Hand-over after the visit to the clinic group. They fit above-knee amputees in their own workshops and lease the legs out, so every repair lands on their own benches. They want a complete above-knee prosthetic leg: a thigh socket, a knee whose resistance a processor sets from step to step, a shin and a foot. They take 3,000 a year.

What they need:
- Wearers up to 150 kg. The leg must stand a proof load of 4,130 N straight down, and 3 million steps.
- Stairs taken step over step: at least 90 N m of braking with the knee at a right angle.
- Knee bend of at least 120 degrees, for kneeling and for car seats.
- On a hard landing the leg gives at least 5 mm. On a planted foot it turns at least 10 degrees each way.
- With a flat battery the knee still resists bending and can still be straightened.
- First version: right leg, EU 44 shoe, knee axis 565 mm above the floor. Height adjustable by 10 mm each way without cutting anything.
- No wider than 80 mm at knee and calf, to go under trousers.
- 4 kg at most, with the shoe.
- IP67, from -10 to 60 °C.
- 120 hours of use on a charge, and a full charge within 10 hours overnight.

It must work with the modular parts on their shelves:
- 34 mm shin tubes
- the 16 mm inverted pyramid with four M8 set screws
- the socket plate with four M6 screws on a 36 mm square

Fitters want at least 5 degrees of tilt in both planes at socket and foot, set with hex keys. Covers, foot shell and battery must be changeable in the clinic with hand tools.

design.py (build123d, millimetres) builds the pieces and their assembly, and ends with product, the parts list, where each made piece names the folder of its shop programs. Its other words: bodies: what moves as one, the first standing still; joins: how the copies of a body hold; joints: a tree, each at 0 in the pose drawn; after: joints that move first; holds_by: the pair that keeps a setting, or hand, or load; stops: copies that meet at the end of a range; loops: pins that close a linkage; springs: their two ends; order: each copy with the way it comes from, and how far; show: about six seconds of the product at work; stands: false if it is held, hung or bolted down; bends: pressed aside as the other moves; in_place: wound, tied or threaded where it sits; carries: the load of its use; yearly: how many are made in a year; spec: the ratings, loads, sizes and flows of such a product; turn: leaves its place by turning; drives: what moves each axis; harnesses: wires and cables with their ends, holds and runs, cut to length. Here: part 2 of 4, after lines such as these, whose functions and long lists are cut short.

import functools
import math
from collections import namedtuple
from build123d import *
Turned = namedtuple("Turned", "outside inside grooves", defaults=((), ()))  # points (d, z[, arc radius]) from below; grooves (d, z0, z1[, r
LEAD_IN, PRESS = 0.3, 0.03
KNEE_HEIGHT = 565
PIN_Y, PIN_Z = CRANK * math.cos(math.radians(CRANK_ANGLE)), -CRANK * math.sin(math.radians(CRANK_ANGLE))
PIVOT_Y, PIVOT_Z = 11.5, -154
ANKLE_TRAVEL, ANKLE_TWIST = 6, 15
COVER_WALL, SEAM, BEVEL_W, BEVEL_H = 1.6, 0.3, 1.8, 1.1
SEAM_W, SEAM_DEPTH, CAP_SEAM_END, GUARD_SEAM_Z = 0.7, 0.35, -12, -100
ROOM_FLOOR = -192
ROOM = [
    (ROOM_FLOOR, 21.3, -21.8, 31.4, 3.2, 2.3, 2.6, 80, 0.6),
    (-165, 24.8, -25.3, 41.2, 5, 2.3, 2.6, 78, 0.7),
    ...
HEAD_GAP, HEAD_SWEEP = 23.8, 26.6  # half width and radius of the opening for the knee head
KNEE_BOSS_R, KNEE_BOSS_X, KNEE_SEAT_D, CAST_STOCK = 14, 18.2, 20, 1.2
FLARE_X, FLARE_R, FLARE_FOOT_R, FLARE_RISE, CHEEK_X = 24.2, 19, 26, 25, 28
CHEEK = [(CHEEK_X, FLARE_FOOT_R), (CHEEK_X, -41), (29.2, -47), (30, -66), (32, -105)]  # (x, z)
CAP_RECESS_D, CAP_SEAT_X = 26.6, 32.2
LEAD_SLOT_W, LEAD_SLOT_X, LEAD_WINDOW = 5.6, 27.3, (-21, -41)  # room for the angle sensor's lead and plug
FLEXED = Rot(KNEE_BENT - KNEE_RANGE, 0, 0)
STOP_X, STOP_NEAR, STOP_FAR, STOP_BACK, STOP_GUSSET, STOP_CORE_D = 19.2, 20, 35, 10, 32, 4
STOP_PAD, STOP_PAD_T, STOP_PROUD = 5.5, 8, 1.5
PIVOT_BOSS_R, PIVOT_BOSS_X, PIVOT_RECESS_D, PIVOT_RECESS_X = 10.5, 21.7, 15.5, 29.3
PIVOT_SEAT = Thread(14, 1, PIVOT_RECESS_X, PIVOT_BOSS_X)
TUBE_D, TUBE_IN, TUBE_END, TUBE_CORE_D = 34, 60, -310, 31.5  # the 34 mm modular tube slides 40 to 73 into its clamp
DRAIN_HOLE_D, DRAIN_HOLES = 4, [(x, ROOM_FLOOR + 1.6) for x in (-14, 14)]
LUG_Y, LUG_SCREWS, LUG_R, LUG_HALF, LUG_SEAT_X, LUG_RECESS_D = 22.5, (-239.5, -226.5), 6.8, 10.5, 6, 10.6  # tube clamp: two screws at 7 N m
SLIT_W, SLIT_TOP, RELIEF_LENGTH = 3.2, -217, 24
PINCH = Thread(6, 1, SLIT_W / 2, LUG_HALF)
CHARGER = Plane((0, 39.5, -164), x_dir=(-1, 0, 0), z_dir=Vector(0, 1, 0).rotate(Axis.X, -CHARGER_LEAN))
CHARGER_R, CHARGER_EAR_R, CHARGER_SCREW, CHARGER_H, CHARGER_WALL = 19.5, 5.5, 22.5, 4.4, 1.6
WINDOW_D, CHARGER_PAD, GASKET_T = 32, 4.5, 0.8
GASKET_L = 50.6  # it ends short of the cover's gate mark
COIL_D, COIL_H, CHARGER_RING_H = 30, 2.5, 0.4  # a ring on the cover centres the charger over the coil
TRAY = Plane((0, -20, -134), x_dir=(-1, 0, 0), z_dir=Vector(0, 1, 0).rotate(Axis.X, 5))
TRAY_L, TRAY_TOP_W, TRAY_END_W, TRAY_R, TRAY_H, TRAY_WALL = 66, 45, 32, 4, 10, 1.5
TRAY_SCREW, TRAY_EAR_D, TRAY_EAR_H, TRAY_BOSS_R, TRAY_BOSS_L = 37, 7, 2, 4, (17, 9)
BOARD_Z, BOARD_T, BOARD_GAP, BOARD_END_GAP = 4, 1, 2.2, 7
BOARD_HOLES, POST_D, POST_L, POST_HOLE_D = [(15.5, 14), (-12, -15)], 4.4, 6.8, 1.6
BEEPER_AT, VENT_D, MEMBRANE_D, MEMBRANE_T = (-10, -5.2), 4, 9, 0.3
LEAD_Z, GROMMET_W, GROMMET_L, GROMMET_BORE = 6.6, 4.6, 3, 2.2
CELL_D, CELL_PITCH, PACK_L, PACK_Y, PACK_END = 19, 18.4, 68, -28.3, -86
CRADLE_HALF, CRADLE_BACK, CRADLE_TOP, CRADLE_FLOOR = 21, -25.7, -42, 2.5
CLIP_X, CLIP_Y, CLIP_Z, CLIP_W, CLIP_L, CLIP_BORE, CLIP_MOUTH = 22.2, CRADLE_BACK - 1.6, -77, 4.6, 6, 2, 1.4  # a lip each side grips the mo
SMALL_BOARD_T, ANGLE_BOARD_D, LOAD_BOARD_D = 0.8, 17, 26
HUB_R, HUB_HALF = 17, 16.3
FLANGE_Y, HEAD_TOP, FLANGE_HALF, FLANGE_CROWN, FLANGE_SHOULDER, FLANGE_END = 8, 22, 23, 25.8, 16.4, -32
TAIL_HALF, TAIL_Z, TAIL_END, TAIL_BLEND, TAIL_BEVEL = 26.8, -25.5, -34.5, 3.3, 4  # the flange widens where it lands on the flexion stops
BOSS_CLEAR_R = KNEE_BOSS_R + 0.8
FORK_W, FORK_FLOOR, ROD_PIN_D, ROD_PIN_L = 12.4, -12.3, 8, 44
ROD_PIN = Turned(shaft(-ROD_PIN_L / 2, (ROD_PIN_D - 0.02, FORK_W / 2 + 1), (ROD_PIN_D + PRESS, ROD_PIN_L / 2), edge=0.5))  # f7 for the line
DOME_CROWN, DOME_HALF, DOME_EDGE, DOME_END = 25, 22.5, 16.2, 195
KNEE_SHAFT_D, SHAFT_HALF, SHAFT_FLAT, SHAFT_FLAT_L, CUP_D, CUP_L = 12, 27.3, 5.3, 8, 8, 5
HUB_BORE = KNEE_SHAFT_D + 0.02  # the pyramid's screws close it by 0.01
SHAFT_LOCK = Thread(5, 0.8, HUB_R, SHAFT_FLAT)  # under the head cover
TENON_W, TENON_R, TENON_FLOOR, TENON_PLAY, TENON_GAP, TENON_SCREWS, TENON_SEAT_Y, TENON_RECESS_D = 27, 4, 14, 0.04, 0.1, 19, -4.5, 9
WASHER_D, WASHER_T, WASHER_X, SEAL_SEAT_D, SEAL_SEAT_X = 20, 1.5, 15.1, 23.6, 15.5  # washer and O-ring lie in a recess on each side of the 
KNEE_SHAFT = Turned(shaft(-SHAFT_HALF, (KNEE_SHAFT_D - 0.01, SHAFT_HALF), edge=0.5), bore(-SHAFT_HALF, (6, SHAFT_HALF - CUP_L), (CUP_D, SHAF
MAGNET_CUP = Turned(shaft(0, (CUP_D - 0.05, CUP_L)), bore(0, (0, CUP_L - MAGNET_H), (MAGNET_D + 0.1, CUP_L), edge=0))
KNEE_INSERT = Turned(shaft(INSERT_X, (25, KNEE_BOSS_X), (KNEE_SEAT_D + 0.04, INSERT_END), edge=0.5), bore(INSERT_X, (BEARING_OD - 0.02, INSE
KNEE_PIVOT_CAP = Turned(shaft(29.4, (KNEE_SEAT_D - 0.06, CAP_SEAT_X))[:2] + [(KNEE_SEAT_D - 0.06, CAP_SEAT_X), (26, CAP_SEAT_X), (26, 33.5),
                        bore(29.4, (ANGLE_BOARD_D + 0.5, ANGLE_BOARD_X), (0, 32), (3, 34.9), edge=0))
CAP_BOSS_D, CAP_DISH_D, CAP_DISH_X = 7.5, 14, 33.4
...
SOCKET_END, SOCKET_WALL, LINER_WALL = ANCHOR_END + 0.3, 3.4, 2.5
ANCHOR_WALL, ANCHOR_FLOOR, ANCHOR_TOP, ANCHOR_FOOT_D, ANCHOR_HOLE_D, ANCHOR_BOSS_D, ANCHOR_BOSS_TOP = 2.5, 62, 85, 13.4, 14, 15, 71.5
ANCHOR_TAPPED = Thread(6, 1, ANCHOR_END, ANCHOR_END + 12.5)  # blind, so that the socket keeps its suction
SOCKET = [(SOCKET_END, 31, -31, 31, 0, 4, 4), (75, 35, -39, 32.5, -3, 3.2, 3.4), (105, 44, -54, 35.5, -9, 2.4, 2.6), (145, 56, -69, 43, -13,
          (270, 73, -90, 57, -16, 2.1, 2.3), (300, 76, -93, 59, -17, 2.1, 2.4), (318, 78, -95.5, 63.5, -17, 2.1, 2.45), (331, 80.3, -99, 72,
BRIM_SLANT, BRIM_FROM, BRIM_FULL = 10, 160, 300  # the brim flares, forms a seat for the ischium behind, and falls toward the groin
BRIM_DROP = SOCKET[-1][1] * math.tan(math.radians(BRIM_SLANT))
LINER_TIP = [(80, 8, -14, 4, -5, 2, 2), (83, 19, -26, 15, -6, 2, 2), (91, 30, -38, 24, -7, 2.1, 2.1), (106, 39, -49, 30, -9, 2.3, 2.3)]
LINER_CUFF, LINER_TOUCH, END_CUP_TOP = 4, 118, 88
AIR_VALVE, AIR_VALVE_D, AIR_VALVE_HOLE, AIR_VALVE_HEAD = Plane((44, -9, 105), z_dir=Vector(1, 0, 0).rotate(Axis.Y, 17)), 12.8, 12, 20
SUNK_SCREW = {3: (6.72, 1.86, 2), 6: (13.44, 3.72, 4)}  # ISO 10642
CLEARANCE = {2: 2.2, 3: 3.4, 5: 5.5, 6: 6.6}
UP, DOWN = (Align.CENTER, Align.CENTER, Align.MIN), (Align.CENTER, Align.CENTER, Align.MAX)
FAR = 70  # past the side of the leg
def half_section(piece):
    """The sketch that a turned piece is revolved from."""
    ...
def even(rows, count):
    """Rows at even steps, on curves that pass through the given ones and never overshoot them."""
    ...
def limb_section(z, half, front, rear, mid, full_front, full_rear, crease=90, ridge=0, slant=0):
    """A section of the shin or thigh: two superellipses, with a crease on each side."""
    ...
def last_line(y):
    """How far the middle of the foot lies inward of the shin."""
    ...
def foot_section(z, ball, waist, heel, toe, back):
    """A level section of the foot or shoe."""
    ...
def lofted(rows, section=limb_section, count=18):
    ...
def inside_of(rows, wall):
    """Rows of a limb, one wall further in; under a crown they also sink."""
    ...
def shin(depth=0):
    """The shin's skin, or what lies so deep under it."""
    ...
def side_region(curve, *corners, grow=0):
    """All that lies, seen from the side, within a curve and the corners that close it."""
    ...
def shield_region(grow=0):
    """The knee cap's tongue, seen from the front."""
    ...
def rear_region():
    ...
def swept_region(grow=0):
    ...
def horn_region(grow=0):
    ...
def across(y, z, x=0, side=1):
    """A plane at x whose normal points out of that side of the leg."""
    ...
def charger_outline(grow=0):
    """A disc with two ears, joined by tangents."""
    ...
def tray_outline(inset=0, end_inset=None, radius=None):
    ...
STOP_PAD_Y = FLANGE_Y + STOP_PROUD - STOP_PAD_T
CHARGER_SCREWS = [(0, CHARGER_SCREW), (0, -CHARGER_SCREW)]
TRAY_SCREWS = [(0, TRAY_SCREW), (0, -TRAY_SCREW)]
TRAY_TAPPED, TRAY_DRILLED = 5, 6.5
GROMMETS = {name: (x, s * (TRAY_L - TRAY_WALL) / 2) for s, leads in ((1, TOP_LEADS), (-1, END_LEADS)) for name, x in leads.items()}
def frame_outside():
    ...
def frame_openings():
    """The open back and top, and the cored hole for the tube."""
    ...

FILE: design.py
def stop_ledge(side):
    """A bracket that thickens toward the frame's wall."""
    with BuildPart(mode=Mode.PRIVATE) as ledge:
        for out in (0, 20):
            with BuildSketch(Plane.YZ.offset(side * (STOP_X + out))) as section, Locations((FLANGE_Y, -STOP_NEAR)):
                Rectangle(STOP_BACK + out * math.tan(math.radians(STOP_GUSSET)), STOP_FAR - STOP_NEAR, align=Align.MAX)
                fillet(section.vertices().group_by(Axis.X)[0], 3)
        loft()
    return ledge.part


def cheek(side):
    """The wall that carries a knee bearing. Its flare runs round the boss, and rises past the flexion stop into the frame's front."""
    with BuildPart(mode=Mode.PRIVATE) as wall:
        for x, r in ((FLARE_X, FLARE_R), (CHEEK_X, FLARE_FOOT_R)):
            with BuildSketch(across(0, 0, x, side)), Locations(Rot(0, 0, -side * FLARE_RISE) * Pos(-FAR / 2, 0)):
                SlotCenterToCenter(FAR, 2 * r)
        loft()
        with BuildSketch(Plane.XZ):
            Polygon(*[(side * x, z) for x, z in (*CHEEK, (FAR, CHEEK[-1][1]), (FAR, CHEEK[0][1]))][::side], align=None)
        extrude(amount=FAR, both=True)
    return wall.part


@functools.cache
def frame_hollow():
    with BuildPart() as hollow:
        add(lofted(ROOM, count=26))
        with Locations((0, 0, -50)):
            Box(2 * HEAD_GAP, 30, 80, align=(Align.CENTER, Align.MIN, Align.MIN))
        for side in (1, -1):
            for y, z, x, r in ((0, 0, KNEE_BOSS_X - CAST_STOCK, KNEE_BOSS_R), (PIVOT_Y, PIVOT_Z, PIVOT_BOSS_X, PIVOT_BOSS_R)):
                with Locations(across(y, z, x, side)):
                    Cylinder(r, 20, align=UP, mode=Mode.SUBTRACT)
            add(FLEXED * stop_ledge(side), mode=Mode.SUBTRACT)
            add(cheek(side), mode=Mode.SUBTRACT)
            with Locations(FLEXED * Pos(side * STOP_X, STOP_PAD_Y, -STOP_NEAR)):  # the step for the pad
                Box(2 * (STOP_PAD + 1.5), STOP_PAD_T, STOP_PAD + 0.3, align=(Align.CENTER, Align.MIN, Align.MAX))
        with BuildSketch(CHARGER.offset(-CHARGER_PAD)):
            add(charger_outline(3))
        extrude(amount=20, mode=Mode.SUBTRACT)
        for at, length in zip(TRAY_SCREWS, TRAY_BOSS_L):
            with Locations(TRAY.location * Pos(*at)):
                Cylinder(TRAY_BOSS_R, length + 2, align=DOWN, mode=Mode.SUBTRACT)
        add(frame_openings())
    return hollow.part


def make_shin_frame():
    with BuildPart() as frame:
        add(frame_outside())
        add(frame_hollow(), mode=Mode.SUBTRACT)
        with Locations(across(0, 0)):
            Cylinder(KNEE_BOSS_R + 0.5, 2 * KNEE_BOSS_X, mode=Mode.SUBTRACT)
        for y, z, d in ((0, 0, KNEE_SEAT_D), (PIVOT_Y, PIVOT_Z, PIVOT_SEAT.d)):
            with Locations(across(y, z)):
                Cylinder(d / 2, 2 * FAR, mode=Mode.SUBTRACT)
        for y, z, x, d in ((0, 0, CAP_SEAT_X, CAP_RECESS_D), (PIVOT_Y, PIVOT_Z, PIVOT_RECESS_X, PIVOT_RECESS_D)):
            with Locations(across(y, z, x, 1), across(y, z, x, -1)):
                Cylinder(d / 2, 10, align=UP, mode=Mode.SUBTRACT)
        for top, x in ((0, LEAD_SLOT_X), (LEAD_WINDOW[0], HEAD_GAP)):
            with BuildSketch(across(0, (top + LEAD_WINDOW[1]) / 2, x, -1)):
                SlotCenterToCenter(top - LEAD_WINDOW[1], LEAD_SLOT_W, rotation=90)
            extrude(amount=12, mode=Mode.SUBTRACT)
        with Locations((0, 0, ROOM_FLOOR + 1)):
            Cylinder(TUBE_D / 2, FAR, align=DOWN, mode=Mode.SUBTRACT)
        with BuildSketch(Plane.XZ):  # the clamp's slit, and the drains
            with Locations((0, SLIT_TOP)):
                SlotOverall(RELIEF_LENGTH, SLIT_W)
                Rectangle(SLIT_W, FAR, align=(Align.CENTER, Align.MAX))
            with Locations(*DRAIN_HOLES):
                Circle(DRAIN_HOLE_D / 2)
        extrude(amount=-40, mode=Mode.SUBTRACT)
        for x, side, d in ((0, 1, PINCH.d), (LUG_HALF, 1, CLEARANCE[PINCH.d]), (0, -1, CLEARANCE[PINCH.d]), (LUG_SEAT_X, -1, LUG_RECESS_D)):
            with Locations(*[across(LUG_Y, z, x, side) for z in LUG_SCREWS]):
                Cylinder(d / 2, 20, align=UP, mode=Mode.SUBTRACT)
        with BuildSketch(CHARGER):
            add(charger_outline(SEAM))
        extrude(amount=12, mode=Mode.SUBTRACT)
        with BuildSketch(CHARGER):
            Circle(WINDOW_D / 2)
            with Locations(*CHARGER_SCREWS):
                Circle(3 / 2)
        extrude(amount=-CHARGER_PAD - 1, mode=Mode.SUBTRACT)
        for d, depth in ((3, TRAY_TAPPED), (2.5, TRAY_DRILLED)):
            with BuildSketch(TRAY):
                with Locations(*TRAY_SCREWS):
                    Circle(d / 2)
            extrude(amount=-depth, mode=Mode.SUBTRACT)
    return frame.part


def seam(at, size):
    """A fine groove, where a thin slab cuts the shin's skin."""
    with BuildPart(mode=Mode.PRIVATE) as groove:
        with Locations(at):
            Box(*size)
        add(shin(SEAM_DEPTH), mode=Mode.SUBTRACT)
    return groove.part


def make_knee_cap():
    with BuildPart() as cap:
        add(shin())
        add(horn_region() + shield_region(), mode=Mode.INTERSECT)
        add(shin(COVER_WALL), mode=Mode.SUBTRACT)
        add(rear_region(), mode=Mode.SUBTRACT)
        with BuildSketch(Plane.XY.offset(-60)):  # the opening for the knee head
            with BuildLine():
                ThreePointArc((-HEAD_GAP, -FLANGE_SHOULDER - 0.5), (0, -HEAD_SWEEP), (HEAD_GAP, -FLANGE_SHOULDER - 0.5))
                Polyline((HEAD_GAP, -FLANGE_SHOULDER - 0.5), (HEAD_GAP, FAR), (-HEAD_GAP, FAR), (-HEAD_GAP, -FLANGE_SHOULDER - 0.5))
            make_face()
        extrude(amount=90, mode=Mode.SUBTRACT)
        with Locations(across(0, 0)):
            Cylinder(CAP_RECESS_D / 2, 2 * FAR, mode=Mode.SUBTRACT)
        add(seam((0, -FAR / 2, CAP_SEAM_END + FAR / 2), (SEAM_W, FAR, FAR)), mode=Mode.SUBTRACT)
    return cap.part


@functools.cache
def make_inner_side_guard():
    with BuildPart() as guard:
        add(shin())
        add(swept_region(-SEAM) - horn_region(SEAM) - shield_region(SEAM) - rear_region(), mode=Mode.INTERSECT)
        add(shin(COVER_WALL), mode=Mode.SUBTRACT)
        split(bisect_by=Plane.YZ)
        add(seam((FAR / 2, 0, GUARD_SEAM_Z), (FAR, FAR, 2 * SEAM_W)), mode=Mode.SUBTRACT)
    return guard.part


def make_outer_side_guard():
    with BuildPart() as guard:
        add(mirror(make_inner_side_guard(), Plane.YZ, mode=Mode.PRIVATE))
    return guard.part


def revolved(piece):
    with BuildPart() as part:
        revolve(half_section(piece), Axis.Z)
    return part.part


def ring(inner, outer, height):
    with BuildPart() as part:
        Cylinder(outer / 2, height, align=UP)
        if inner:
            Cylinder(inner / 2, height, align=UP, mode=Mode.SUBTRACT)
    return part.part


def make_knee_insert():
    return revolved(KNEE_INSERT)


def make_knee_pivot_cap():
    with BuildPart() as cap:
        revolve(half_section(KNEE_PIVOT_CAP), Axis.Z)
        with BuildSketch(Plane.XY.offset(CAP_DISH_X)):
            Circle(CAP_DISH_D / 2)
            Circle(CAP_BOSS_D / 2, mode=Mode.SUBTRACT)
        extrude(amount=3, mode=Mode.SUBTRACT)
    return cap.part


def make_lower_insert():
    with BuildPart() as insert:
        revolve(half_section(LOWER_INSERT), Axis.Z)
        with BuildSketch(Plane.XY.offset(INSERT_FLOOR)):
            RegularPolygon(INSERT_KEY / 2 + 0.01, 6, major_radius=False)
        extrude(amount=INSERT_THREAD.end - INSERT_FLOOR, mode=Mode.SUBTRACT)
    return insert.part


def make_lower_pivot_pin():
    with BuildPart() as pin:
        revolve(half_section(LOWER_PIN), Axis.Z)
        with BuildSketch(Plane.XY.offset(PIN_TOP)):
            RegularPolygon(PIN_KEY / 2 + 0.01, 6, major_radius=False)
        extrude(amount=-PIN_KEY, mode=Mode.SUBTRACT)
    return pin.part


def make_lower_pivot_cap():
    return revolved(LOWER_CAP)


def make_flexion_stop():
    with BuildPart() as pad:
        Box(STOP_PAD, STOP_PAD_T, STOP_PAD, align=UP)
    return pad.part


# ================================================================ knee head
def flange_outline():
    with BuildSketch(mode=Mode.PRIVATE) as flange:
        with BuildLine():
            ThreePointArc((-FLANGE_HALF, FLANGE_SHOULDER), (0, FLANGE_CROWN), (FLANGE_HALF, FLANGE_SHOULDER))
            flank = [(FLANGE_HALF, FLANGE_SHOULDER), (FLANGE_HALF, TAIL_Z), (TAIL_HALF, TAIL_Z), (TAIL_HALF, TAIL_END), (STOP_X, TAIL_END), (HUB_HALF, FLANGE_END)]
            Polyline(*flank, *[(-x, z) for x, z in flank[::-1]])
        make_face()
        for x, z, r in ((FLANGE_HALF, FLANGE_SHOULDER, 2), (FLANGE_HALF, TAIL_Z, TAIL_BLEND), (TAIL_HALF, TAIL_END, 1), (HUB_HALF, FLANGE_END, TAIL_BLEND)):
            fillet(flange.vertices().filter_by(lambda v: math.hypot(abs(v.X) - x, v.Y - z) < 0.01), r)
    return flange.sketch


def make_knee_head():
    with BuildPart() as head:
        with BuildSketch(Plane.XZ.offset(-FLANGE_Y)):
            add(flange_outline())
        extrude(amount=FLANGE_Y - HEAD_TOP)
        with Locations(across(0, 0)):
            Cylinder(BOSS_CLEAR_R, 2 * FAR, mode=Mode.SUBTRACT)
        with BuildSketch(Plane.YZ):  # hub and fork
            Circle(HUB_R)
            Polygon((0, HUB_R), (-HUB_R * math.cos(math.radians(40)), -HUB_R * math.sin(math.radians(40))), (FLANGE_Y - 1, FLANGE_END), (HEAD_TOP, FLANGE_END), (HEAD_TOP, HUB_R), align=None)
        extrude(amount=HUB_HALF, both=True)
        with Locations((0, HEAD_TOP, TAIL_END)):
            Box(2 * FAR, TAIL_BEVEL * math.sqrt(2), TAIL_BEVEL * math.sqrt(2), rotation=(45, 0, 0), mode=Mode.SUBTRACT)
        with Locations((0, 0, FORK_FLOOR)):
            Box(FORK_W, 2 * FAR, 30, align=DOWN, mode=Mode.SUBTRACT)
        for y, z, d in ((0, 0, HUB_BORE), (PIN_Y, PIN_Z, ROD_PIN_D)):
            with Locations(across(y, z)):
                Cylinder(d / 2, 2 * FAR, mode=Mode.SUBTRACT)
        with BuildSketch(Plane.XZ.offset(-HEAD_TOP)):
            RectangleRounded(TENON_W, TENON_W, TENON_R)
        extrude(amount=HEAD_TOP - TENON_FLOOR, mode=Mode.SUBTRACT)
        for d, y in ((CLEARANCE[TENON_TAPPED.d], TENON_FLOOR), (TENON_RECESS_D, TENON_SEAT_Y)):
            with Locations(Plane.XZ.offset(-y)), GridLocations(TENON_SCREWS, TENON_SCREWS, 2, 2):
                Cylinder(d / 2, FAR, align=UP, mode=Mode.SUBTRACT)
        for d, x in ((WASHER_D + 0.1, WASHER_X), (SEAL_SEAT_D, SEAL_SEAT_X)):
            with Locations(across(0, 0, x, 1), across(0, 0, x, -1)):
                Cylinder(d / 2, HUB_HALF - x, align=UP, mode=Mode.SUBTRACT)
        Cylinder(SHAFT_LOCK.d / 2, SHAFT_LOCK.start, align=UP, mode=Mode.SUBTRACT)
    return head.part


def dome_section(hollow=True):
    with BuildSketch(Plane.XY, mode=Mode.PRIVATE) as section:
        with BuildLine():
            ThreePointArc((-DOME_HALF, DOME_EDGE), (0, DOME_CROWN), (DOME_HALF, DOME_EDGE))
            seat = [(DOME_HALF, BOSS_CLEAR_R), (HUB_HALF + 0.4, BOSS_CLEAR_R), (HUB_HALF + 0.1, HUB_R)] if hollow else [(DOME_HALF, 0)]
            Polyline((DOME_HALF, DOME_EDGE), *seat, *[(-x, r) for x, r in seat[::-1]], (-DOME_HALF, DOME_EDGE))
        make_face()
    return section.sketch


def make_head_cover():
    with BuildPart() as cover:
        revolve(dome_section(), Axis.X, DOME_END)
        split(bisect_by=Plane.XZ.offset(0.1 - FLANGE_Y))
        Box(2 * HUB_HALF + 0.4, FLANGE_Y, HUB_R, align=(Align.CENTER, Align.MIN, Align.MIN), mode=Mode.SUBTRACT)
    return cover.part


def make_knee_shaft():
    with BuildPart() as part:
        revolve(half_section(KNEE_SHAFT), Axis.Z)
        with Locations((0, -SHAFT_FLAT, 0)):
            Box(KNEE_SHAFT_D, 2, SHAFT_FLAT_L, align=(Align.CENTER, Align.MAX, Align.CENTER), mode=Mode.SUBTRACT)
    return part.part


def make_rod_pin():
    return revolved(ROD_PIN)


def make_magnet_cup():
    return revolved(MAGNET_CUP)


def pyramid_waste():
    """What is milled from the turned neck to leave the inverted pyramid."""
    lean = math.tan(math.radians(PYRAMID_TAPER))
    with BuildPart(mode=Mode.PRIVATE) as waste:
        for turn in (0, 90, 180, 270):
            with BuildSketch(Plane.XZ.rotated((0, 0, turn))) as flank:
                Polygon((PYRAMID_AF / 2 - PYRAMID_H * lean, 0), (NECK_D, 0), (NECK_D, PYRAMID_H + 1), (PYRAMID_AF / 2 + lean, PYRAMID_H + 1), align=None)
                fillet(flank.vertices().sort_by(Axis.X)[0], ROOT_R)
            extrude(amount=NECK_D, both=True)
    return waste.part


def tenon_outline():
    """Each side is hollowed, so that the rod eye clears it whichever way it goes in."""
    with BuildSketch(mode=Mode.PRIVATE) as tenon:
        RectangleRounded(TENON_W - TENON_PLAY, TENON_W - TENON_PLAY, TENON_R)
        with PolarLocations(5 - FORK_FLOOR, 4):
            SlotCenterToCenter(FORK_W - 3, 2 * 5, rotation=90, mode=Mode.SUBTRACT)
    return tenon.sketch


def make_upper_pyramid():
    with BuildPart() as part:
        revolve(half_section(UPPER_PYRAMID), Axis.Z)
        add(pyramid_waste(), mode=Mode.SUBTRACT)
        with BuildSketch(Plane.XY.offset(TENON_END)):
            Circle(UPPER_DOME_D)
            add(tenon_outline(), mode=Mode.SUBTRACT)
        extrude(amount=PYRAMID_BASE + TENON_GAP - TENON_END, mode=Mode.SUBTRACT)
        with Locations((0, 0, TENON_END)), GridLocations(TENON_SCREWS, TENON_SCREWS, 2, 2):
            Cylinder(TENON_TAPPED.d / 2, TENON_TAPPED.end - TENON_END, align=UP, mode=Mode.SUBTRACT)
            Cylinder((TENON_TAPPED.d - TENON_TAPPED.pitch) / 2, tap_floor(TENON_TAPPED) - TENON_END, align=UP, mode=Mode.SUBTRACT)
    return part.part


# ================================================================ socket
def make_socket_adapter():
    with BuildPart() as adapter:
        with BuildSketch(Plane.XY.offset(MOUTH)):
            Rectangle(ADAPTER_W, ADAPTER_W)
            with GridLocations(FOUR_HOLE, FOUR_HOLE, 2, 2):
                Circle(SCALLOP_R, mode=Mode.SUBTRACT)
        extrude(amount=PLATE_Z - MOUTH)
        with Locations((0, 0, MOUTH)), PolarLocations(ADAPTER_W / 2, 4):
            Box(ADAPTER_BEVEL * math.sqrt(2), PLATE_W, ADAPTER_BEVEL * math.sqrt(2), rotation=(0, 45, 0), mode=Mode.SUBTRACT)
        with BuildSketch(Plane.XY.offset(PLATE_Z)):
            RectangleRounded(PLATE_W, PLATE_W, PLATE_R)
        extrude(amount=PLATE_T)
        revolve(half_section(Turned(ADAPTER_BORE)), Axis.Z, mode=Mode.SUBTRACT)
        with Locations(*SET_SCREWS):
            Cylinder(SET_SCREW_D / 2, 20, align=UP, mode=Mode.SUBTRACT)
        with Locations(Pos(0, 0, PLATE_Z) * Rot(180, 0, 0)), GridLocations(FOUR_HOLE, FOUR_HOLE, 2, 2):
            CounterSinkHole(CLEARANCE[6] / 2, SUNK_SCREW[6][0] / 2, PLATE_T + 1, 90)
    return adapter.part


def run_on(rows, length):
    """The rows with one more, so much further along the same lines."""
    a, b = rows[-2:]
    return [*rows, tuple(v + (v - u) * length / (b[0] - a[0]) for u, v in zip(a, b))]


def thigh_section(z, half, *row):
    rise = min(max((z - BRIM_FROM) / (BRIM_FULL - BRIM_FROM), 0), 1)
    return limb_section(z, half, *row, slant=BRIM_DROP / half * rise**2 * (3 - 2 * rise))


def socket_room():
    """Rows of the socket's inside, fuller at the corners so that the wall is even."""
    return [(*row[:5], *(2 + (full - 2) * (1 + 2 * SOCKET_WALL / row[1]) for full in row[5:])) for row in inside_of(even(SOCKET, 24), SOCKET_WALL)]


@functools.cache
def limb_model():
    """The inside of the socket."""
    with BuildPart() as model:
        add(lofted(run_on(socket_room(), 2 * LINER_CUFF), thigh_section, 28))
        split(bisect_by=Plane.XY.offset(SOCKET_END + SOCKET_WALL))
    return model.part


def make_socket():
    with BuildPart() as socket:
        add(lofted(SOCKET, thigh_section, 24))
        fillet(socket.edges().group_by(Axis.Z)[0], SOCKET_WALL + 1)
        add(limb_model(), mode=Mode.SUBTRACT)
        with Locations((0, 0, SOCKET_END)), GridLocations(FOUR_HOLE, FOUR_HOLE, 2, 2):
            Cylinder(ANCHOR_HOLE_D / 2, SOCKET_WALL + 1, align=UP, mode=Mode.SUBTRACT)
        with Locations(AIR_VALVE):
            Cylinder(AIR_VALVE_HOLE / 2, 4 * SOCKET_WALL, mode=Mode.SUBTRACT)
    return socket.part


@functools.cache
def anchor_room():
    """The inside of the anchor cup, and on above its rim."""
    with BuildPart() as room:
        add(lofted(inside_of([row for row in socket_room() if row[0] < LINER_TOUCH], ANCHOR_WALL), count=8))
        split(bisect_by=Plane.XY.offset(ANCHOR_FLOOR))
        fillet(room.edges().group_by(Axis.Z)[0], 2)
    return room.part


def anchor_bosses():
    """Each boss runs out into its corner."""
    with BuildPart(mode=Mode.PRIVATE) as bosses:
        with BuildSketch(Plane.XY.offset(ANCHOR_FLOOR)), PolarLocations(FOUR_HOLE / math.sqrt(2) + ANCHOR_BOSS_D, 4, 45):
            SlotCenterToCenter(2 * ANCHOR_BOSS_D, ANCHOR_BOSS_D)
        extrude(amount=ANCHOR_BOSS_TOP - ANCHOR_FLOOR, taper=8)
    return bosses.part


def anchor_feet(stock=0):
    with BuildPart(mode=Mode.PRIVATE) as feet:
        with BuildSketch(Plane.XY.offset(SOCKET_END + SOCKET_WALL)), GridLocations(FOUR_HOLE, FOUR_HOLE, 2, 2):
            Circle(ANCHOR_FOOT_D / 2)
        extrude(amount=ANCHOR_END - stock - SOCKET_END - SOCKET_WALL, taper=3)
    return feet.part


def make_anchor_cup():
    with BuildPart() as cup:
        add(limb_model())
        split(bisect_by=Plane.XY.offset(ANCHOR_TOP), keep=Keep.BOTTOM)
        add(anchor_room() - anchor_bosses(), mode=Mode.SUBTRACT)
        add(anchor_feet())
        with Locations((0, 0, ANCHOR_END)), GridLocations(FOUR_HOLE, FOUR_HOLE, 2, 2):
            Cylinder(ANCHOR_TAPPED.d / 2, ANCHOR_TAPPED.end - ANCHOR_END, align=UP, mode=Mode.SUBTRACT)
            Cylinder((ANCHOR_TAPPED.d - ANCHOR_TAPPED.pitch) / 2, tap_floor(ANCHOR_TAPPED) - ANCHOR_END, align=UP, mode=Mode.SUBTRACT)
    return cup.part

@functools.cache
def liner_body(depth=0):
    rows = run_on(LINER_TIP + [row for row in socket_room() if row[0] > LINER_TOUCH], LINER_CUFF + depth)
    sinks = [depth * f for f in (1, 0.93, 0.73, 0.4)] + [0] * len(rows)
    less = [depth * f for f in (0.1, 0.37, 0.68, 0.92)] + [depth] * len(rows)
    return lofted([(z + s, half - t, front + t, rear - t, *rest) for (z, half, front, rear, *rest), s, t in zip(rows, sinks, less)], thigh_section, 30)


def make_socket_liner():
    with BuildPart() as liner:
        add(liner_body())
        add(liner_body(LINER_WALL), mode=Mode.SUBTRACT)
    return liner.part


def make_distal_cup():
    # It fills the socket under the liner, so that the end of the limb is in contact too
    with BuildPart() as cup:
        add(anchor_room())
        split(bisect_by=Plane.XY.offset(ANCHOR_BOSS_TOP))
        split(bisect_by=Plane.XY.offset(END_CUP_TOP), keep=Keep.BOTTOM)
        add(liner_body(), mode=Mode.SUBTRACT)
    return cup.part


# ================================================================ damper
def make_cylinder_block():
    with BuildSketch() as lozenge:  # the barrel, with flanks to the valve bosses
        Circle(BARREL_D / 2)
        SlotCenterToCenter(2 * VALVE_X, 2 * WING_R)
        lean = math.asin((BARREL_D / 2 - WING_R) / VALVE_X)
        flank = [(x + r * math.sin(lean), r * math.cos(lean)) for x, r in ((VALVE_X, WING_R), (0, BARREL_D / 2))]
        flanks = flank + [(-x, y) for x, y in flank[::-1]]
        Polygon(*flanks, *[(-x, -y) for x, y in flanks], align=None)
    with BuildPart() as block:
        with Locations((0, 0, BARREL_END)):
            Cylinder(BARREL_D / 2, BARREL_TOP - BARREL_END, align=UP)
        with BuildSketch(Plane.XY.offset(WING_END)):
            add(lozenge.sketch)
            lean = math.atan2(FILLER_Y, VALVE_X) - math.asin((WING_R - FILLER_R) / math.hypot(VALVE_X, FILLER_Y))
            flank = [(VALVE_X + WING_R * math.sin(lean), WING_R * math.cos(lean)), (FILLER_R * math.sin(lean), FILLER_Y + FILLER_R * math.cos(lean))]
            Polygon(*flank, *[(-x, y) for x, y in flank[::-1]], align=None)
            with Locations((0, FILLER_Y)):
                Circle(FILLER_R)
        extrude(amount=WING_TOP - WING_END)
        with BuildSketch(Plane.XY.offset(TRUNNION_END)):
            add(lozenge.sketch)
            Rectangle(2 * TRUNNION_HALF, 2 * BARREL_D, mode=Mode.INTERSECT)
        extrude(amount=WING_END - TRUNNION_END)
        upright = [((0, 0), CYLINDER_D, CHAMBER_FLOOR, BARREL_TOP), ((0, 0), LINER_SEAT_D, LINER_END, BARREL_TOP), ((0, 0), SEAL_BORE, LINER_SEAT_TOP, BARREL_TOP), ((0, 0), CYLINDER_D, BARREL_END, RESERVOIR_TOP),
                   ((0, 0), OUTLET_D, RESERVOIR_TOP, RETURN_Z + 2), ((0, FILLER_Y), CARTRIDGE_D - PRESS, REFILL_Z, WING_TOP), ((0, FILLER_Y), OUTLET_D, RETURN_Z - 2, REFILL_Z)]
        for at in CARTRIDGES:
            upright += [(at, CARTRIDGE_D - PRESS, RESERVOIR_TOP, CARTRIDGE_TOP), (at, CARTRIDGE_D - 0.2, RESERVOIR_TOP, CARTRIDGE_TOP + REAM_ROOM), (at, CARTRIDGE_PORT_D, CARTRIDGE_TOP, CHAMBER_FLOOR)]
        for at in VALVES:
            upright += [(at, SLEEVE_D, SLEEVE_END, WING_TOP), (at, SLEEVE_D - 0.3, SLEEVE_END - REAM_ROOM, WING_TOP), (at, OUTLET_D, RETURN_Z - 2, SLEEVE_END)]
        for at, thread in [((0, 0), GLAND_THREAD), ((0, 0), CAP_THREAD), ((0, FILLER_Y), FILL_THREAD), *[(at, VALVE_TAPPED) for at in VALVES]]:
            upright += [(at, thread.d, thread.start, thread.end), (at, thread.d - thread.pitch, thread.start, tap_floor(thread))]
        for at, d, a, b in upright:
            with Locations((*at, (a + b) / 2)):
                Cylinder(d / 2, abs(b - a), mode=Mode.SUBTRACT)
        for thread, d in ((GLAND_THREAD, SEAL_BORE), (CAP_THREAD, CYLINDER_D)):
            with Locations(Plane((0, 0, tap_floor(thread)), z_dir=(0, 0, thread.end - thread.start))):
                Cone((thread.d - thread.pitch) / 2, d / 2, (thread.d - thread.pitch - d) / 2 / math.tan(math.radians(SEAL_LEAD)), align=UP, mode=Mode.SUBTRACT)
        for mouth, way, length in GALLERIES:
            with Locations(Plane(mouth, z_dir=way)):
                Cylinder(GALLERY_D / 2, length, align=UP, mode=Mode.SUBTRACT)
                Cylinder(PLUG_D / 2, PLUG_SEAT, align=UP, mode=Mode.SUBTRACT)  # the plug stands on this step while it is spread
        for d, floor in ((TRUNNION_TAPPED.d, TRUNNION_TAPPED.end), (TRUNNION_TAPPED.d - TRUNNION_TAPPED.pitch, tap_floor(TRUNNION_TAPPED))):
            with Locations(across(0, 0, floor, 1), across(0, 0, floor, -1)):
                Cylinder(d / 2, 10, align=UP, mode=Mode.SUBTRACT)
    return block.part


def tap_floor(thread):
    return thread.end + math.copysign(1.8 * thread.pitch, thread.end - thread.start)


def make_cylinder_liner():
    with BuildPart() as liner:
        revolve(half_section(LINER), Axis.Z)
        with Locations((0, 0, LINER_PORT_Z)):
            for turn in ((90, 0, 0), (0, 90, 0)):
                Cylinder(PORT_D / 2, BARREL_D, rotation=turn, mode=Mode.SUBTRACT)
    return liner.part


def make_piston():
    with BuildPart() as piston:
        revolve(half_section(PISTON), Axis.Z)
        with Locations((0, BYPASS_Y, 0)):
            Cylinder((BYPASS_D - PRESS) / 2, PISTON_H, align=DOWN, mode=Mode.SUBTRACT)
    return piston.part


def make_piston_rod():
    return revolved(ROD)


def make_rod_eye():
    with BuildPart() as eye:
        with BuildSketch(Plane.YZ) as outline:
            Circle(EYE_R)
            Rectangle(EYE_NECK, EYE_L, align=(Align.CENTER, Align.MAX))
            fillet(outline.vertices().filter_by(lambda v: -EYE_R < v.Y < -1), 6)
        extrude(amount=EYE_W / 2, both=True)
        Cylinder(BUSH_OD / 2, EYE_W, rotation=(0, 90, 0), mode=Mode.SUBTRACT)
        with Locations((0, 0, -EYE_L)):
            Cylinder(ROD_HEAD.d / 2, EYE_TAPPED, align=UP, mode=Mode.SUBTRACT)
            Cylinder((ROD_HEAD.d - ROD_HEAD.pitch) / 2, EYE_DRILLED, align=UP, mode=Mode.SUBTRACT)
    return eye.part


def make_gland():
    with BuildPart() as gland:
        revolve(half_section(GLAND), Axis.Z)
        with Locations((0, 0, GLAND_TOP)), GridLocations(GLAND_AF + 4, 0, 2, 1):
            Box(4, BARREL_D, GLAND_FLAT_H, align=DOWN, mode=Mode.SUBTRACT)
    return gland.part


def make_extension_stop_ring():
    return ring(STOP_RING_BORE, STOP_RING_D, STOP_RING_H)


def make_backing_washer():
    return revolved(BACKING_WASHER)


def make_reservoir_piston():
    with BuildPart() as piston:
        revolve(half_section(RESERVOIR_PISTON), Axis.Z)
        with BuildSketch(Plane.XY.offset(SPRING_SEAT)):
            Circle(SPRING_BORE / 2)
            Circle(SETTING_BOSS_D / 2, mode=Mode.SUBTRACT)
        extrude(amount=-RESERVOIR_H, mode=Mode.SUBTRACT)
    return piston.part


def make_reservoir_spring():
    return ring(SPRING_D - 2 * SPRING_WIRE, SPRING_D, SPRING_FITTED)


def make_reservoir_cap():
    with BuildPart() as cap:
        revolve(half_section(RESERVOIR_CAP), Axis.Z)
        with BuildSketch(Plane.XY.offset(BARREL_END)):
            RegularPolygon(CAP_KEY / 2 + 0.01, 6, major_radius=False)
        extrude(amount=SPRING_FLOOR - BARREL_END, mode=Mode.SUBTRACT)
    return cap.part


def make_valve_sleeve():
    with BuildPart() as sleeve:
        revolve(half_section(VALVE_SLEEVE), Axis.Z)
        with Locations((0, 0, PORT_Z)):
            Cylinder(PORT_D / 2, SLEEVE_D, rotation=(90, 0, 0), mode=Mode.SUBTRACT)
        with Locations((-HOME_LUG_X, 0, SLEEVE_TOP)):
            Box(SLEEVE_D, 2 * SLEEVE_D, SLEEVE_D, align=(Align.MIN, Align.CENTER, Align.MIN), mode=Mode.SUBTRACT)
    return sleeve.part


def home_cam():
    """What the sleeve's lug leaves of the core's collar, from a little past open to shut."""
    lag = math.degrees(math.acos(2 * HOME_CAM_R / HOME_CAM_D) - math.acos(2 * HOME_LUG_X / HOME_CAM_D))
    with BuildSketch(mode=Mode.PRIVATE) as cam:
        with BuildLine():
            heel = CenterArc((0, 0), HOME_CAM_R, 180 - VALVE_SHUT + lag, VALVE_SHUT + HOME_SPARE - 2 * lag)
            Polyline(heel @ 1, heel @ 1 + (heel % 1) * HOME_CAM_D, heel @ 0 - (heel % 0) * HOME_CAM_D, heel @ 0)
        make_face()
    return cam.sketch


def make_valve_core():
    with BuildPart() as core:
        revolve(half_section(VALVE_CORE), Axis.Z)
        with Locations((0, 0, PORT_Z)):
            Cylinder(PORT_D / 2, SLEEVE_D, rotation=(90, 0, 0), mode=Mode.SUBTRACT)
        for turn in (0, 180):
            with BuildSketch(Plane.XY.offset(PORT_Z).rotated((0, 0, turn))):
                Rectangle(CORE_D, CORE_D, align=Align.MIN)
                with PolarLocations(NOTCH_OFFSET, 1, NOTCH_ANGLE):
                    Circle(NOTCH_R, mode=Mode.SUBTRACT)
            extrude(amount=NOTCH_W / 2, both=True, mode=Mode.SUBTRACT)
        with Locations((0, 0, DRAIN_Z)):
            Cylinder(DRAIN_D / 2, SLEEVE_D, rotation=(90, 0, 0), mode=Mode.SUBTRACT)
        with BuildSketch(Plane.XY.offset(CORE_COLLAR)):
            Circle(HOME_CAM_D)
            add(home_cam(), mode=Mode.SUBTRACT)
        extrude(amount=VALVE_THREAD.end - CORE_COLLAR, mode=Mode.SUBTRACT)
        with Locations((0, 0, TANG_Z)), GridLocations(0, TANG_T + STEM_D, 1, 2):
            Box(2 * STEM_D, STEM_D, CORE_TOP - TANG_Z, align=UP, mode=Mode.SUBTRACT)
    return core.part


def make_valve_coupler():
    with BuildPart() as coupler:
        revolve(half_section(COUPLER), Axis.Z)
        with Locations((0, 0, CORE_TOP + TANG_ROOM)):
            Box(2 * COUPLER_D, COUPLER_SLOT, 5, align=DOWN, mode=Mode.SUBTRACT)
        with Locations(across(0, COUPLER_SCREW_Z)):
            Cylinder(1.6 / 2, COUPLER_D, align=UP, mode=Mode.SUBTRACT)
    return coupler.part


def make_motor_housing():
    with BuildPart() as housing:
        revolve(half_section(MOTOR_HOUSING), Axis.Z)
        with Locations((0, 0, CAN_TOP)):
            for turn in (0, 90):
                Box(2 * CAN_D, CAN_SLOT_W, CAN_SLOT_H, rotation=(0, 0, turn), align=DOWN, mode=Mode.SUBTRACT)
    return housing.part


def make_motor_cap():
    return revolved(MOTOR_CAP)


# ================================================================ electronics
def make_electronics_tray():
    with BuildPart() as tray:
        extrude(tray_outline(), TRAY_H, taper=1)
        with BuildSketch():
            SlotCenterToCenter(2 * TRAY_SCREW, TRAY_EAR_D, rotation=90)
        extrude(amount=TRAY_EAR_H, taper=1)
        with BuildSketch(Plane.XY.offset(TRAY_H)):
            add(tray_outline(TRAY_WALL))
        extrude(amount=TRAY_WALL - TRAY_H, taper=1, mode=Mode.SUBTRACT)
        with Locations(*[(*at, BOARD_Z) for at in BOARD_HOLES]):
            Cylinder(POST_D / 2, POST_L, align=DOWN)
            Cylinder(POST_HOLE_D / 2, POST_L - 1, align=DOWN, mode=Mode.SUBTRACT)
        with Locations(*TRAY_SCREWS):
            Cylinder(CLEARANCE[3] / 2, TRAY_EAR_H, align=UP, mode=Mode.SUBTRACT)
        with Locations(*[(*at, LEAD_Z) for at in GROMMETS.values()]):
            add(grommet_body(), mode=Mode.SUBTRACT)
    return tray.part


def grommet_body():
    with BuildPart(mode=Mode.PRIVATE) as body:
        with BuildSketch(Plane.XZ):
            with BuildLine():
                r = GROMMET_W / 2
                ThreePointArc((-r, 0), (0, -r), (r, 0))
                Polyline((r, 0), (r + 0.2, TRAY_H - LEAD_Z), (-r - 0.2, TRAY_H - LEAD_Z), (-r, 0))
            make_face()
        extrude(amount=GROMMET_L / 2, both=True)
    return body.part


def make_lead_grommet():
    with BuildPart() as grommet:
        add(grommet_body())
        Cylinder(GROMMET_BORE / 2, GROMMET_L, rotation=(90, 0, 0), mode=Mode.SUBTRACT)
    return grommet.part


def make_tray_lid():
    with BuildPart() as lid:
        extrude(tray_outline(), TRAY_WALL, taper=2)
        with BuildSketch():  # locating lip
            add(tray_outline(TRAY_WALL + 0.15, GROMMET_L))
            add(tray_outline(TRAY_WALL + 1.15, GROMMET_L + 1), mode=Mode.SUBTRACT)
        extrude(amount=-0.8)
        with Locations(BEEPER_AT):
            Hole(VENT_D / 2)
    return lid.part


def make_main_board():
    with BuildPart() as board:
        extrude(tray_outline(BOARD_GAP, BOARD_END_GAP, 1), BOARD_T)
        with Locations(*BOARD_HOLES):
            Hole(CLEARANCE[2] / 2)
    return board.part


def make_angle_encoder_board():
    return ring(0, ANGLE_BOARD_D, SMALL_BOARD_T)


def make_load_board():
    return ring(0, LOAD_BOARD_D, SMALL_BOARD_T)


def make_battery_pack():
    with BuildPart() as pack:
        with BuildSketch():
            SlotCenterToCenter(CELL_PITCH, CELL_D)
        extrude(amount=PACK_L)
        fillet(pack.edges().group_by(Axis.Z)[-1], 1.5)
    return pack.part


def clip_rooms():
    with BuildPart(mode=Mode.PRIVATE) as rooms:
        with Locations((CLIP_X, CLIP_Y, CLIP_Z), (-CLIP_X, CLIP_Y, CLIP_Z)):
            Cylinder(CLIP_BORE / 2, CLIP_L)
            Box(CLIP_MOUTH, CLIP_W, CLIP_L, align=(Align.CENTER, Align.MIN, Align.CENTER))
    return rooms.part


def make_battery_cradle():
    with BuildPart() as cradle:
        with Locations((0, CRADLE_BACK, PACK_END - CRADLE_FLOOR)):
            Box(2 * CRADLE_HALF, 30, CRADLE_TOP - PACK_END + CRADLE_FLOOR, align=(Align.CENTER, Align.MAX, Align.MIN))
        add(lofted(ROOM, count=26), mode=Mode.INTERSECT)
        with Locations((CLIP_X, CRADLE_BACK, CLIP_Z), (-CLIP_X, CRADLE_BACK, CLIP_Z)):
            Box(CLIP_W, CLIP_W, CLIP_L, align=(Align.CENTER, Align.MAX, Align.CENTER))
        add(clip_rooms(), mode=Mode.SUBTRACT)
        with BuildSketch(Plane.XY.offset(PACK_END)), Locations((0, PACK_Y)):
            SlotCenterToCenter(CELL_PITCH, CELL_D)
            Rectangle(CELL_PITCH + CELL_D, CELL_D, align=(Align.CENTER, Align.MIN))
        extrude(amount=PACK_L, mode=Mode.SUBTRACT)
    return cradle.part


def make_charging_cover():
    with BuildPart() as cover:
        extrude(charger_outline(), CHARGER_H, taper=6)
        fillet(cover.edges().group_by(Axis.Z)[-1], 1.2)
        with Locations((0, 0, CHARGER_H - CHARGER_RING_H)):
            Torus(COIL_D / 2, 2 * CHARGER_RING_H)
        Cone(CHARGER_R - 2.2, CHARGER_R - 2.6, CHARGER_H - CHARGER_WALL, align=UP, mode=Mode.SUBTRACT)
        with Locations(*[(*at, CHARGER_H) for at in CHARGER_SCREWS]):
            CounterSinkHole(CLEARANCE[3] / 2, SUNK_SCREW[3][0] / 2, counter_sink_angle=90)
    return cover.part


def make_cover_gasket():
    with BuildPart() as gasket:
        with BuildSketch():
            add(charger_outline())
            Rectangle(FAR, GASKET_L, mode=Mode.INTERSECT)
        extrude(amount=GASKET_T)
        Hole(WINDOW_D / 2)
        with Locations(*CHARGER_SCREWS):
            Hole(CLEARANCE[3] / 2)
    return gasket.part


# ================================================================ tube adapter
def make_tube():
    return revolved(TUBE)


def make_tube_bung():
    with BuildPart() as bung:
        revolve(half_section(TUBE_BUNG), Axis.Z)
        with Locations(BUNG_LEAD):
            Hole(GROMMET_BORE / 2)
    return bung.part


def make_tube_receiver():
    with BuildPart() as receiver:
        revolve(half_section(RECEIVER), Axis.Z)
        with Locations(*SET_SCREWS):
            Cylinder(SET_SCREW_D / 2, 20, align=UP, mode=Mode.SUBTRACT)
    return receiver.part


def make_tube_seal_ring():
    return ring(SPIGOT_D, TUBE_D + 0.4, TUBE_END - LOWER_ROOT - BEAD_TOP + LIP_SQUEEZE)


def make_strain_gauge():
    with BuildPart() as gauge:
        add(ring(GAUGE_BORE - 2 * GAUGE_T, GAUGE_BORE, GAUGE_L))
        Box(GAUGE_W, GAUGE_BORE, GAUGE_L, align=(Align.CENTER, Align.MIN, Align.MIN), mode=Mode.INTERSECT)
    return gauge.part


def make_moment_gauge():
    with BuildPart() as gauge:
        Box(GAUGE_L, MOMENT_GAUGE_W, GAUGE_T, align=UP)
    return gauge.part


def make_thermistor():
    with BuildPart() as thermistor:
        Box(THERMISTOR_W, THERMISTOR_L, THERMISTOR_T, align=DOWN)
    return thermistor.part


# ================================================================ ankle unit
def make_ankle_shaft():
    with BuildPart() as part:
        revolve(half_section(ANKLE_SHAFT), Axis.Z)
        add(pyramid_waste(), mode=Mode.SUBTRACT)
        with Locations((0, 0, VANE_TOP)), GridLocations(0, DOG_AF + 6, 1, 2):
            Box(DOG_D, 6, DOG_H, align=DOWN, mode=Mode.SUBTRACT)
        with Locations((0, 0, DOG_TOP)), GridLocations(DOG_W + 6, 0, 2, 1):
            Box(6, DOG_D, DOG_TOP - ANKLE_BOLT.start, align=DOWN, mode=Mode.SUBTRACT)
        with Locations((KEY_PIN_X, 0, COLLAR_TOP)):
            Cylinder(KEY_PIN_D / 2, KEY_PIN_IN, align=UP, mode=Mode.SUBTRACT)
    return part.part


def make_ankle_collar():
    with BuildPart() as collar:
        revolve(half_section(ANKLE_COLLAR), Axis.Z)
        with Locations((0, 0, COLLAR_END)), PolarLocations(STUD_R, STUDS):
            Cylinder(STUD_D / 2, STUD_ROOM, align=UP, mode=Mode.SUBTRACT)
        with Locations((KEY_PIN_X, 0, COLLAR_TOP)):
            Hole(KEY_PIN_D / 2)
    return collar.part


def make_ankle_spring_ring():
    with BuildPart() as spring:
        revolve(half_section(ANKLE_RING), Axis.Z)
        with Locations(Plane((0, 0, COLLAR_END)), Plane((0, 0, HOUSING_TOP), x_dir=(1, 0, 0), z_dir=(0, 0, -1))), PolarLocations(STUD_R, STUDS):
            Cone(STUD_D / 2 + 0.15, STUD_D / 2 - 0.05, STUD_H, align=UP)
    return spring.part


def vane_chamber():
    """The vane's room: flat lands that end its twist, and a pocket for each pad."""
    with BuildSketch(mode=Mode.PRIVATE) as chamber:
        for turn in (ANKLE_TWIST, -ANKLE_TWIST):
            Rectangle(VANE_W, 2 * CHAMBER_D, rotation=turn)
        Circle(CHAMBER_D / 2, mode=Mode.INTERSECT)
        fillet(chamber.vertices().filter_by(lambda v: abs(v.Y) > PAD_L / 2), CHAMBER_CORNER)
        RectangleRounded(CHAMBER_W, PAD_L + 0.2, CHAMBER_CORNER)
    return chamber.sketch


def make_ankle_housing():
    with BuildPart() as housing:
        revolve(half_section(ANKLE_HOUSING), Axis.Z)
        with BuildSketch(Plane.XY.offset(HOUSING_END)):
            Circle(HOUSING_D)
            with BuildSketch(mode=Mode.SUBTRACT) as body:
                Circle(HOUSING_R)
                Rectangle(2 * HOUSING_R, HOUSING_BACK, align=(Align.CENTER, Align.MIN))
                fillet(body.vertices().group_by(Axis.Y)[-1], HOUSING_CORNER)
        extrude(amount=HOUSING_FLANGE - HOUSING_END, mode=Mode.SUBTRACT)
        with BuildSketch(Plane.XY.offset(HOUSING_END)):
            add(vane_chamber())
        extrude(amount=VANE_TOP - HOUSING_END, mode=Mode.SUBTRACT)
        with Locations((0, 0, HOUSING_END)):
            Cylinder(END_PLUG_D / 2, END_PLUG_T, align=UP, mode=Mode.SUBTRACT)
        with Locations((0, 0, HOUSING_TOP)), PolarLocations(STUD_R, STUDS):
            Cylinder(STUD_D / 2, STUD_ROOM, align=DOWN, mode=Mode.SUBTRACT)
        with Locations(Plane.XZ.offset(-HOUSING_BACK)), Locations(*BLADE_SCREWS):
            Cylinder(6 / 2, BLADE_TAPPED, align=UP, mode=Mode.SUBTRACT)
            Cylinder(5 / 2, BLADE_DRILLED, align=UP, mode=Mode.SUBTRACT)
    return housing.part


def make_torsion_vane():
    with BuildPart() as vane:
        with BuildSketch() as outline:
            Circle(VANE_D / 2)
            Rectangle(VANE_W, VANE_D + 2, mode=Mode.INTERSECT)
            fillet(outline.vertices(), CHAMBER_CORNER - 0.3)
        extrude(amount=-VANE_H)
        chamfer(vane.edges().filter_by(Plane.XY), VANE_BEVEL)
        Box(VANE_D, DOG_AF + 0.06, DOG_H + 0.2, align=DOWN, mode=Mode.SUBTRACT)
        Hole(CLEARANCE[6] / 2)
    return vane.part


def make_torsion_pad():
    with BuildPart() as pad:
        Box(PAD_L, PAD_H, PAD_T, align=UP)
        chamfer(pad.edges().filter_by(Axis.Y).group_by(Axis.Z)[-1], PAD_BEVEL)
    return pad.part


def make_ankle_end_plug():
    return revolved(END_PLUG)


# ================================================================ foot
def on_arch(y, z=0):
    spot = ARCH.from_local_coords((0, y, z))
    return spot.Y, spot.Z

def blade_back():
    """The forefoot spring's rear and under side, from its top to the toe."""
    with BuildLine(mode=Mode.PRIVATE) as back:
        upright = Line((HOUSING_BACK + BLADE_T, BLADE_TOP), (HOUSING_BACK + BLADE_T, BLADE_HEAD_Z))
        neck = Spline(upright @ 1, (HOUSING_BACK + BLADE_NECK_T, BLADE_NECK_Z), tangents=[(0, -1), (0, -1)])
        swell = Spline(neck @ 1, (HOUSING_BACK + BLADE_BEND_T, BLADE_BEND_Z), tangents=[(0, -1), (0, -1)])
        RadiusArc(swell @ 1, on_arch(0), BLADE_R)
        Line(on_arch(0), on_arch(-TOE_L))
    return back.line


def forefoot_forging():
    with BuildPart() as blade:
        with BuildSketch(Plane.YZ):
            with BuildLine():
                add(blade_back())
                Polyline(on_arch(-TOE_L), on_arch(-TOE_L, TOE_T), on_arch(*TOE_ROOT), on_arch(HEEL_FRONT + 2, BLADE_ARCH_T), on_arch(0, BLADE_ARCH_T))
                bend = JernArc(on_arch(0, BLADE_ARCH_T), (ARCH.y_dir.Y, ARCH.y_dir.Z), (HOUSING_BACK - on_arch(0, BLADE_ARCH_T)[0]) / (1 - ARCH.y_dir.Z), 90 - BLADE_SLOPE)
                Polyline(bend @ 1, (HOUSING_BACK, BLADE_TOP), (HOUSING_BACK + BLADE_T, BLADE_TOP))
            make_face()
        extrude(amount=FAR, both=True)
        pull, along = (Vector(way).rotate(Axis.X, FORGE_TILT) for way in ((0, 0, 1), (0, -1, 0)))
        for side in (1, -1):  # flanks and toe corners, with the forging's draft
            for at, flare in (((side * BLADE_HALF, HOUSING_BACK + BLADE_T, BLADE_TOP), BLADE_FLARE), ((side * TOE_HALF + TOE_INSET * (side < 0), *on_arch(-TOE_L)), -25)):
                out = Vector(side, 0, 0) * math.cos(math.radians(flare)) - along * math.sin(math.radians(flare)) + pull * math.tan(math.radians(FORGE_DRAFT))
                split(bisect_by=Plane(at, z_dir=out), keep=Keep.BOTTOM)
    return blade.part


def make_forefoot_spring():
    with BuildPart() as blade:
        add(forefoot_forging())
        with Locations(Plane.XZ.offset(-HOUSING_BACK)), Locations(*[(x, z + KNEE_HEIGHT + LOWER_ROOT) for x, z in BLADE_SCREWS]):
            Cylinder(CLEARANCE[6] / 2, 3 * BLADE_T, mode=Mode.SUBTRACT)
        with BuildSketch(ARCH):
            with Locations(*HEEL_BOLTS):
                Circle(CLEARANCE[6] / 2)
            with Locations((0, -TOE_L)):
                SlotOverall(2 * TOE_SPLIT_L, TOE_SPLIT_W, rotation=90)
        extrude(amount=BLADE_BEND_T, both=True, mode=Mode.SUBTRACT)
    return blade.part


def heel_forging():
    with BuildPart() as heel:
        with BuildSketch() as outline:
            with Locations((0, HEEL_FRONT)):
                Rectangle(HEEL_W, HEEL_BACK - HEEL_FRONT, align=(Align.CENTER, Align.MIN))
            fillet(outline.vertices().group_by(Axis.Y)[0], HEEL_CORNER)
            fillet(outline.vertices().group_by(Axis.Y)[-1], HEEL_W / 2 - 2)
        extrude(amount=-HEEL_T, taper=5)
        split(bisect_by=HEEL_UNDERSIDE)
    return heel.part


def make_heel_spring():
    with BuildPart() as heel:
        add(heel_forging())
        with Locations(*[Pos(*at, -HEEL_T) * Rot(180, 0, 0) for at in HEEL_BOLTS]):
            CounterSinkHole(CLEARANCE[6] / 2, SUNK_SCREW[6][0] / 2, counter_sink_angle=90)
    return heel.part


def make_heel_wedge():
    with BuildPart() as wedge:
        with BuildSketch(Plane.YZ):
            Polygon((WEDGE_FRONT, 0), (WEDGE_BACK + 6, 0), (WEDGE_BACK - 4, 30), (WEDGE_FRONT, 30), align=None)
            with Locations((0, BLADE_R)):
                Circle(BLADE_R, mode=Mode.SUBTRACT)
        extrude(amount=WEDGE_W / 2, both=True)
    return wedge.part


def foot_outside():
    with BuildPart() as foot:
        add(lofted(FOOT, foot_section))
        for x, y in TOE_GAPS:
            with Locations(Pos(x + last_line(y), y, FOOT[0][0] + 8) * Rot(-24, 0, 0)):
                Cylinder(2.5, 40, mode=Mode.SUBTRACT)
    return foot.part


def foot_room():
    (y, z), under = on_arch(HEEL_BACK - HEEL_CATCH), -HEEL_TIP_T - 0.2
    with BuildPart() as room:
        add(lofted(FOOT_ROOM, foot_section))
        with BuildSketch(Plane.YZ):  # the groove for the heel spring's tip
            Polygon((y, z), on_arch(HEEL_BACK + 0.2), on_arch(HEEL_BACK + 0.2, under), on_arch(HEEL_BACK - HEEL_BEAD, under), on_arch(HEEL_BACK + 15, under - 25), (y + 25, z + FAR), (y - 1.5, z + FAR), align=None)
        extrude(amount=FAR, both=True, mode=Mode.SUBTRACT)
    return room.part


def make_foot_shell():
    # Shell and sole are moulded apart and bonded into one wear part
    with BuildPart() as shell:
        add(foot_outside())
        add(foot_room(), mode=Mode.SUBTRACT)
    return shell.part


def make_foot_sole():
    with BuildPart() as sole:
        for front, back in (HEEL_PAD, TOE_PAD):
            with BuildSketch(Plane.XY.offset(FOOTBED + SOLE_T - 1)), Locations((last_line(front) - LAST_INSET, (front + back) / 2)):
                RectangleRounded(PAD_W, back - front, 14)
            extrude(amount=30, taper=3)
            split(bisect_by=Plane(ARCH.location * HEEL_UNDERSIDE.location) if front > 0 else ARCH, keep=Keep.BOTTOM)
        z, ball, waist, heel, toe, back = FOOT[0]
        add(Solid.make_loft([foot_section(FOOTBED, ball - 2, waist - 2, heel - 2, toe + 2, back - 2), foot_section(*FOOT[0])]))
        with Locations((LAST_INSET, 0, FOOTBED)):
            Cone(SOLE_DRAIN_D / 2 + 0.3, SOLE_DRAIN_D / 2, SOLE_T, align=UP, mode=Mode.SUBTRACT)
    return sole.part


def make_sock():
    def section(row, out, rib):
        line = foot_section(*row)
        count = 2 * SOCK_RIBS
        spots = [line @ (k / count) + (line % (k / count)).cross(Vector(0, 0, out + rib * (k % 2))) for k in range(count)]
        return Wire([Edge.make_spline(spots, periodic=True, parameters=list(range(count + 1)))])

    with BuildPart() as sock:
        add(Solid.make_loft([section(row, SOCK_T, SOCK_RIB_H) for row in SOCK], ruled=True))
        add(Solid.make_loft([section(row, -0.1, 0) for row in SOCK], ruled=True), mode=Mode.SUBTRACT)
    return sock.part


def welt_region():
    return side_region(SOLE_WELT, (SOLE_WELT[-1][0], -10), (SOLE_WELT[0][0], -10))


def padded(rows, by, above=math.inf):
    """Rows of a shoe, so much fuller all round; those above a height also rise."""
    return [(z + by * (z > above), ball + by, waist + by, heel + by, toe - by, back + by) for z, ball, waist, heel, toe, back in rows]


def heel_grooves():
    with BuildPart(mode=Mode.PRIVATE) as grooves:
        with BuildSketch(Plane.YZ), Locations(*HEEL_GROOVES):
            SlotOverall(*HEEL_GROOVE, rotation=HEEL_GROOVE_LEAN)
        extrude(amount=FAR, both=True)
        add(lofted(padded(SHOE_SOLE, -OVERLAY), foot_section), mode=Mode.SUBTRACT)
    return grooves.part


def make_shoe_sole():
    with BuildPart() as sole:
        add(lofted([(*row[:4], row[4] - OVERLAY, row[5]) for row in SHOE_SOLE], foot_section))
        with BuildSketch(Plane.XZ.offset(180)), Locations((last_line(SHOE_SOLE[0][4]), 0)):  # toe bumper
            Polygon(*BUMPER, *[(-x, z) for x, z in BUMPER[::-1]], align=None)
        extrude(amount=FAR, mode=Mode.INTERSECT)
        add(lofted(SHOE_SOLE, foot_section))
        add(welt_region(), mode=Mode.INTERSECT)
        add(heel_grooves(), mode=Mode.SUBTRACT)
        add(side_region(SOLE_TREAD[:-1] + [(SOLE_TREAD[-1][0], -0.3)], (SOLE_TREAD[-1][0], -10), (SOLE_TREAD[0][0], -10)), mode=Mode.SUBTRACT)
        extrude(Face(foot_section(FOOTBED, *SHOE_ROOM[0][1:])), 40, dir=(0, 0, 1), mode=Mode.SUBTRACT)
    return sole.part


def instep(x, z, lift):
    """A place on the shoe's tongue, lifted off it."""
    a, b = next(pair for pair in zip(SHOE, SHOE[1:]) if pair[1][0] >= z)
    _, ball, _, _, toe, back = (u + (v - u) * (z - a[0]) / (b[0] - a[0]) for u, v in zip(a, b))
    y = toe + 0.13 * (back - toe) * (x / ball) ** 2
    return Vector(x + last_line(y), y - 0.5 * lift, z + 0.85 * lift)


def lace(*spots, aglet=False):
    path = Edge.make_three_point_arc(*spots)
    cord = Solid.sweep(Face(Wire.make_circle(LACE_D / 2, Plane(path @ 0, z_dir=path % 0))), path)
    return cord + Solid.make_cylinder(AGLET_D / 2, AGLET_L, Plane(path @ 0.99, z_dir=path % 1)) if aglet else cord


def shoe_overlays():
    """Where a second layer is sewn on: toe guard, lace stays, heel counter, two tabs, the badges and the tongue's piping."""
    with BuildPart(mode=Mode.PRIVATE) as region:
        add(side_region(MUDGUARD, (MUDGUARD[-1][0], FOOTBED), (MUDGUARD[0][0], FOOTBED)))
        with BuildSketch(Plane.XY.offset(FOOTBED + SOLE_T)):
            for y, width, length in SHOE_TABS:
                with Locations((last_line(y), y)):
                    RectangleRounded(width, length, 5)
        extrude(amount=FAR)
        with BuildSketch(Plane.YZ), Locations(SHOE_BADGE):
            for inset, mode in ((0, Mode.ADD), (6, Mode.SUBTRACT), (12, Mode.ADD)):
                SlotOverall(BADGE_L - inset, BADGE_W - inset, rotation=BADGE_LEAN, mode=mode)
        extrude(amount=FAR, both=True)
        with BuildSketch(Plane.YZ), Locations(*HEEL_VENTS):
            SlotOverall(2 * SHOE_VENT[0], SHOE_VENT[1], rotation=70)
        extrude(amount=FAR, both=True, mode=Mode.SUBTRACT)
        with BuildSketch(Plane.XZ):
            Polygon(*TONGUE_SEAM, *[(x, z + 2) for x, z in TONGUE_SEAM[::-1]], align=None)
        extrude(amount=FAR)
    return region.part
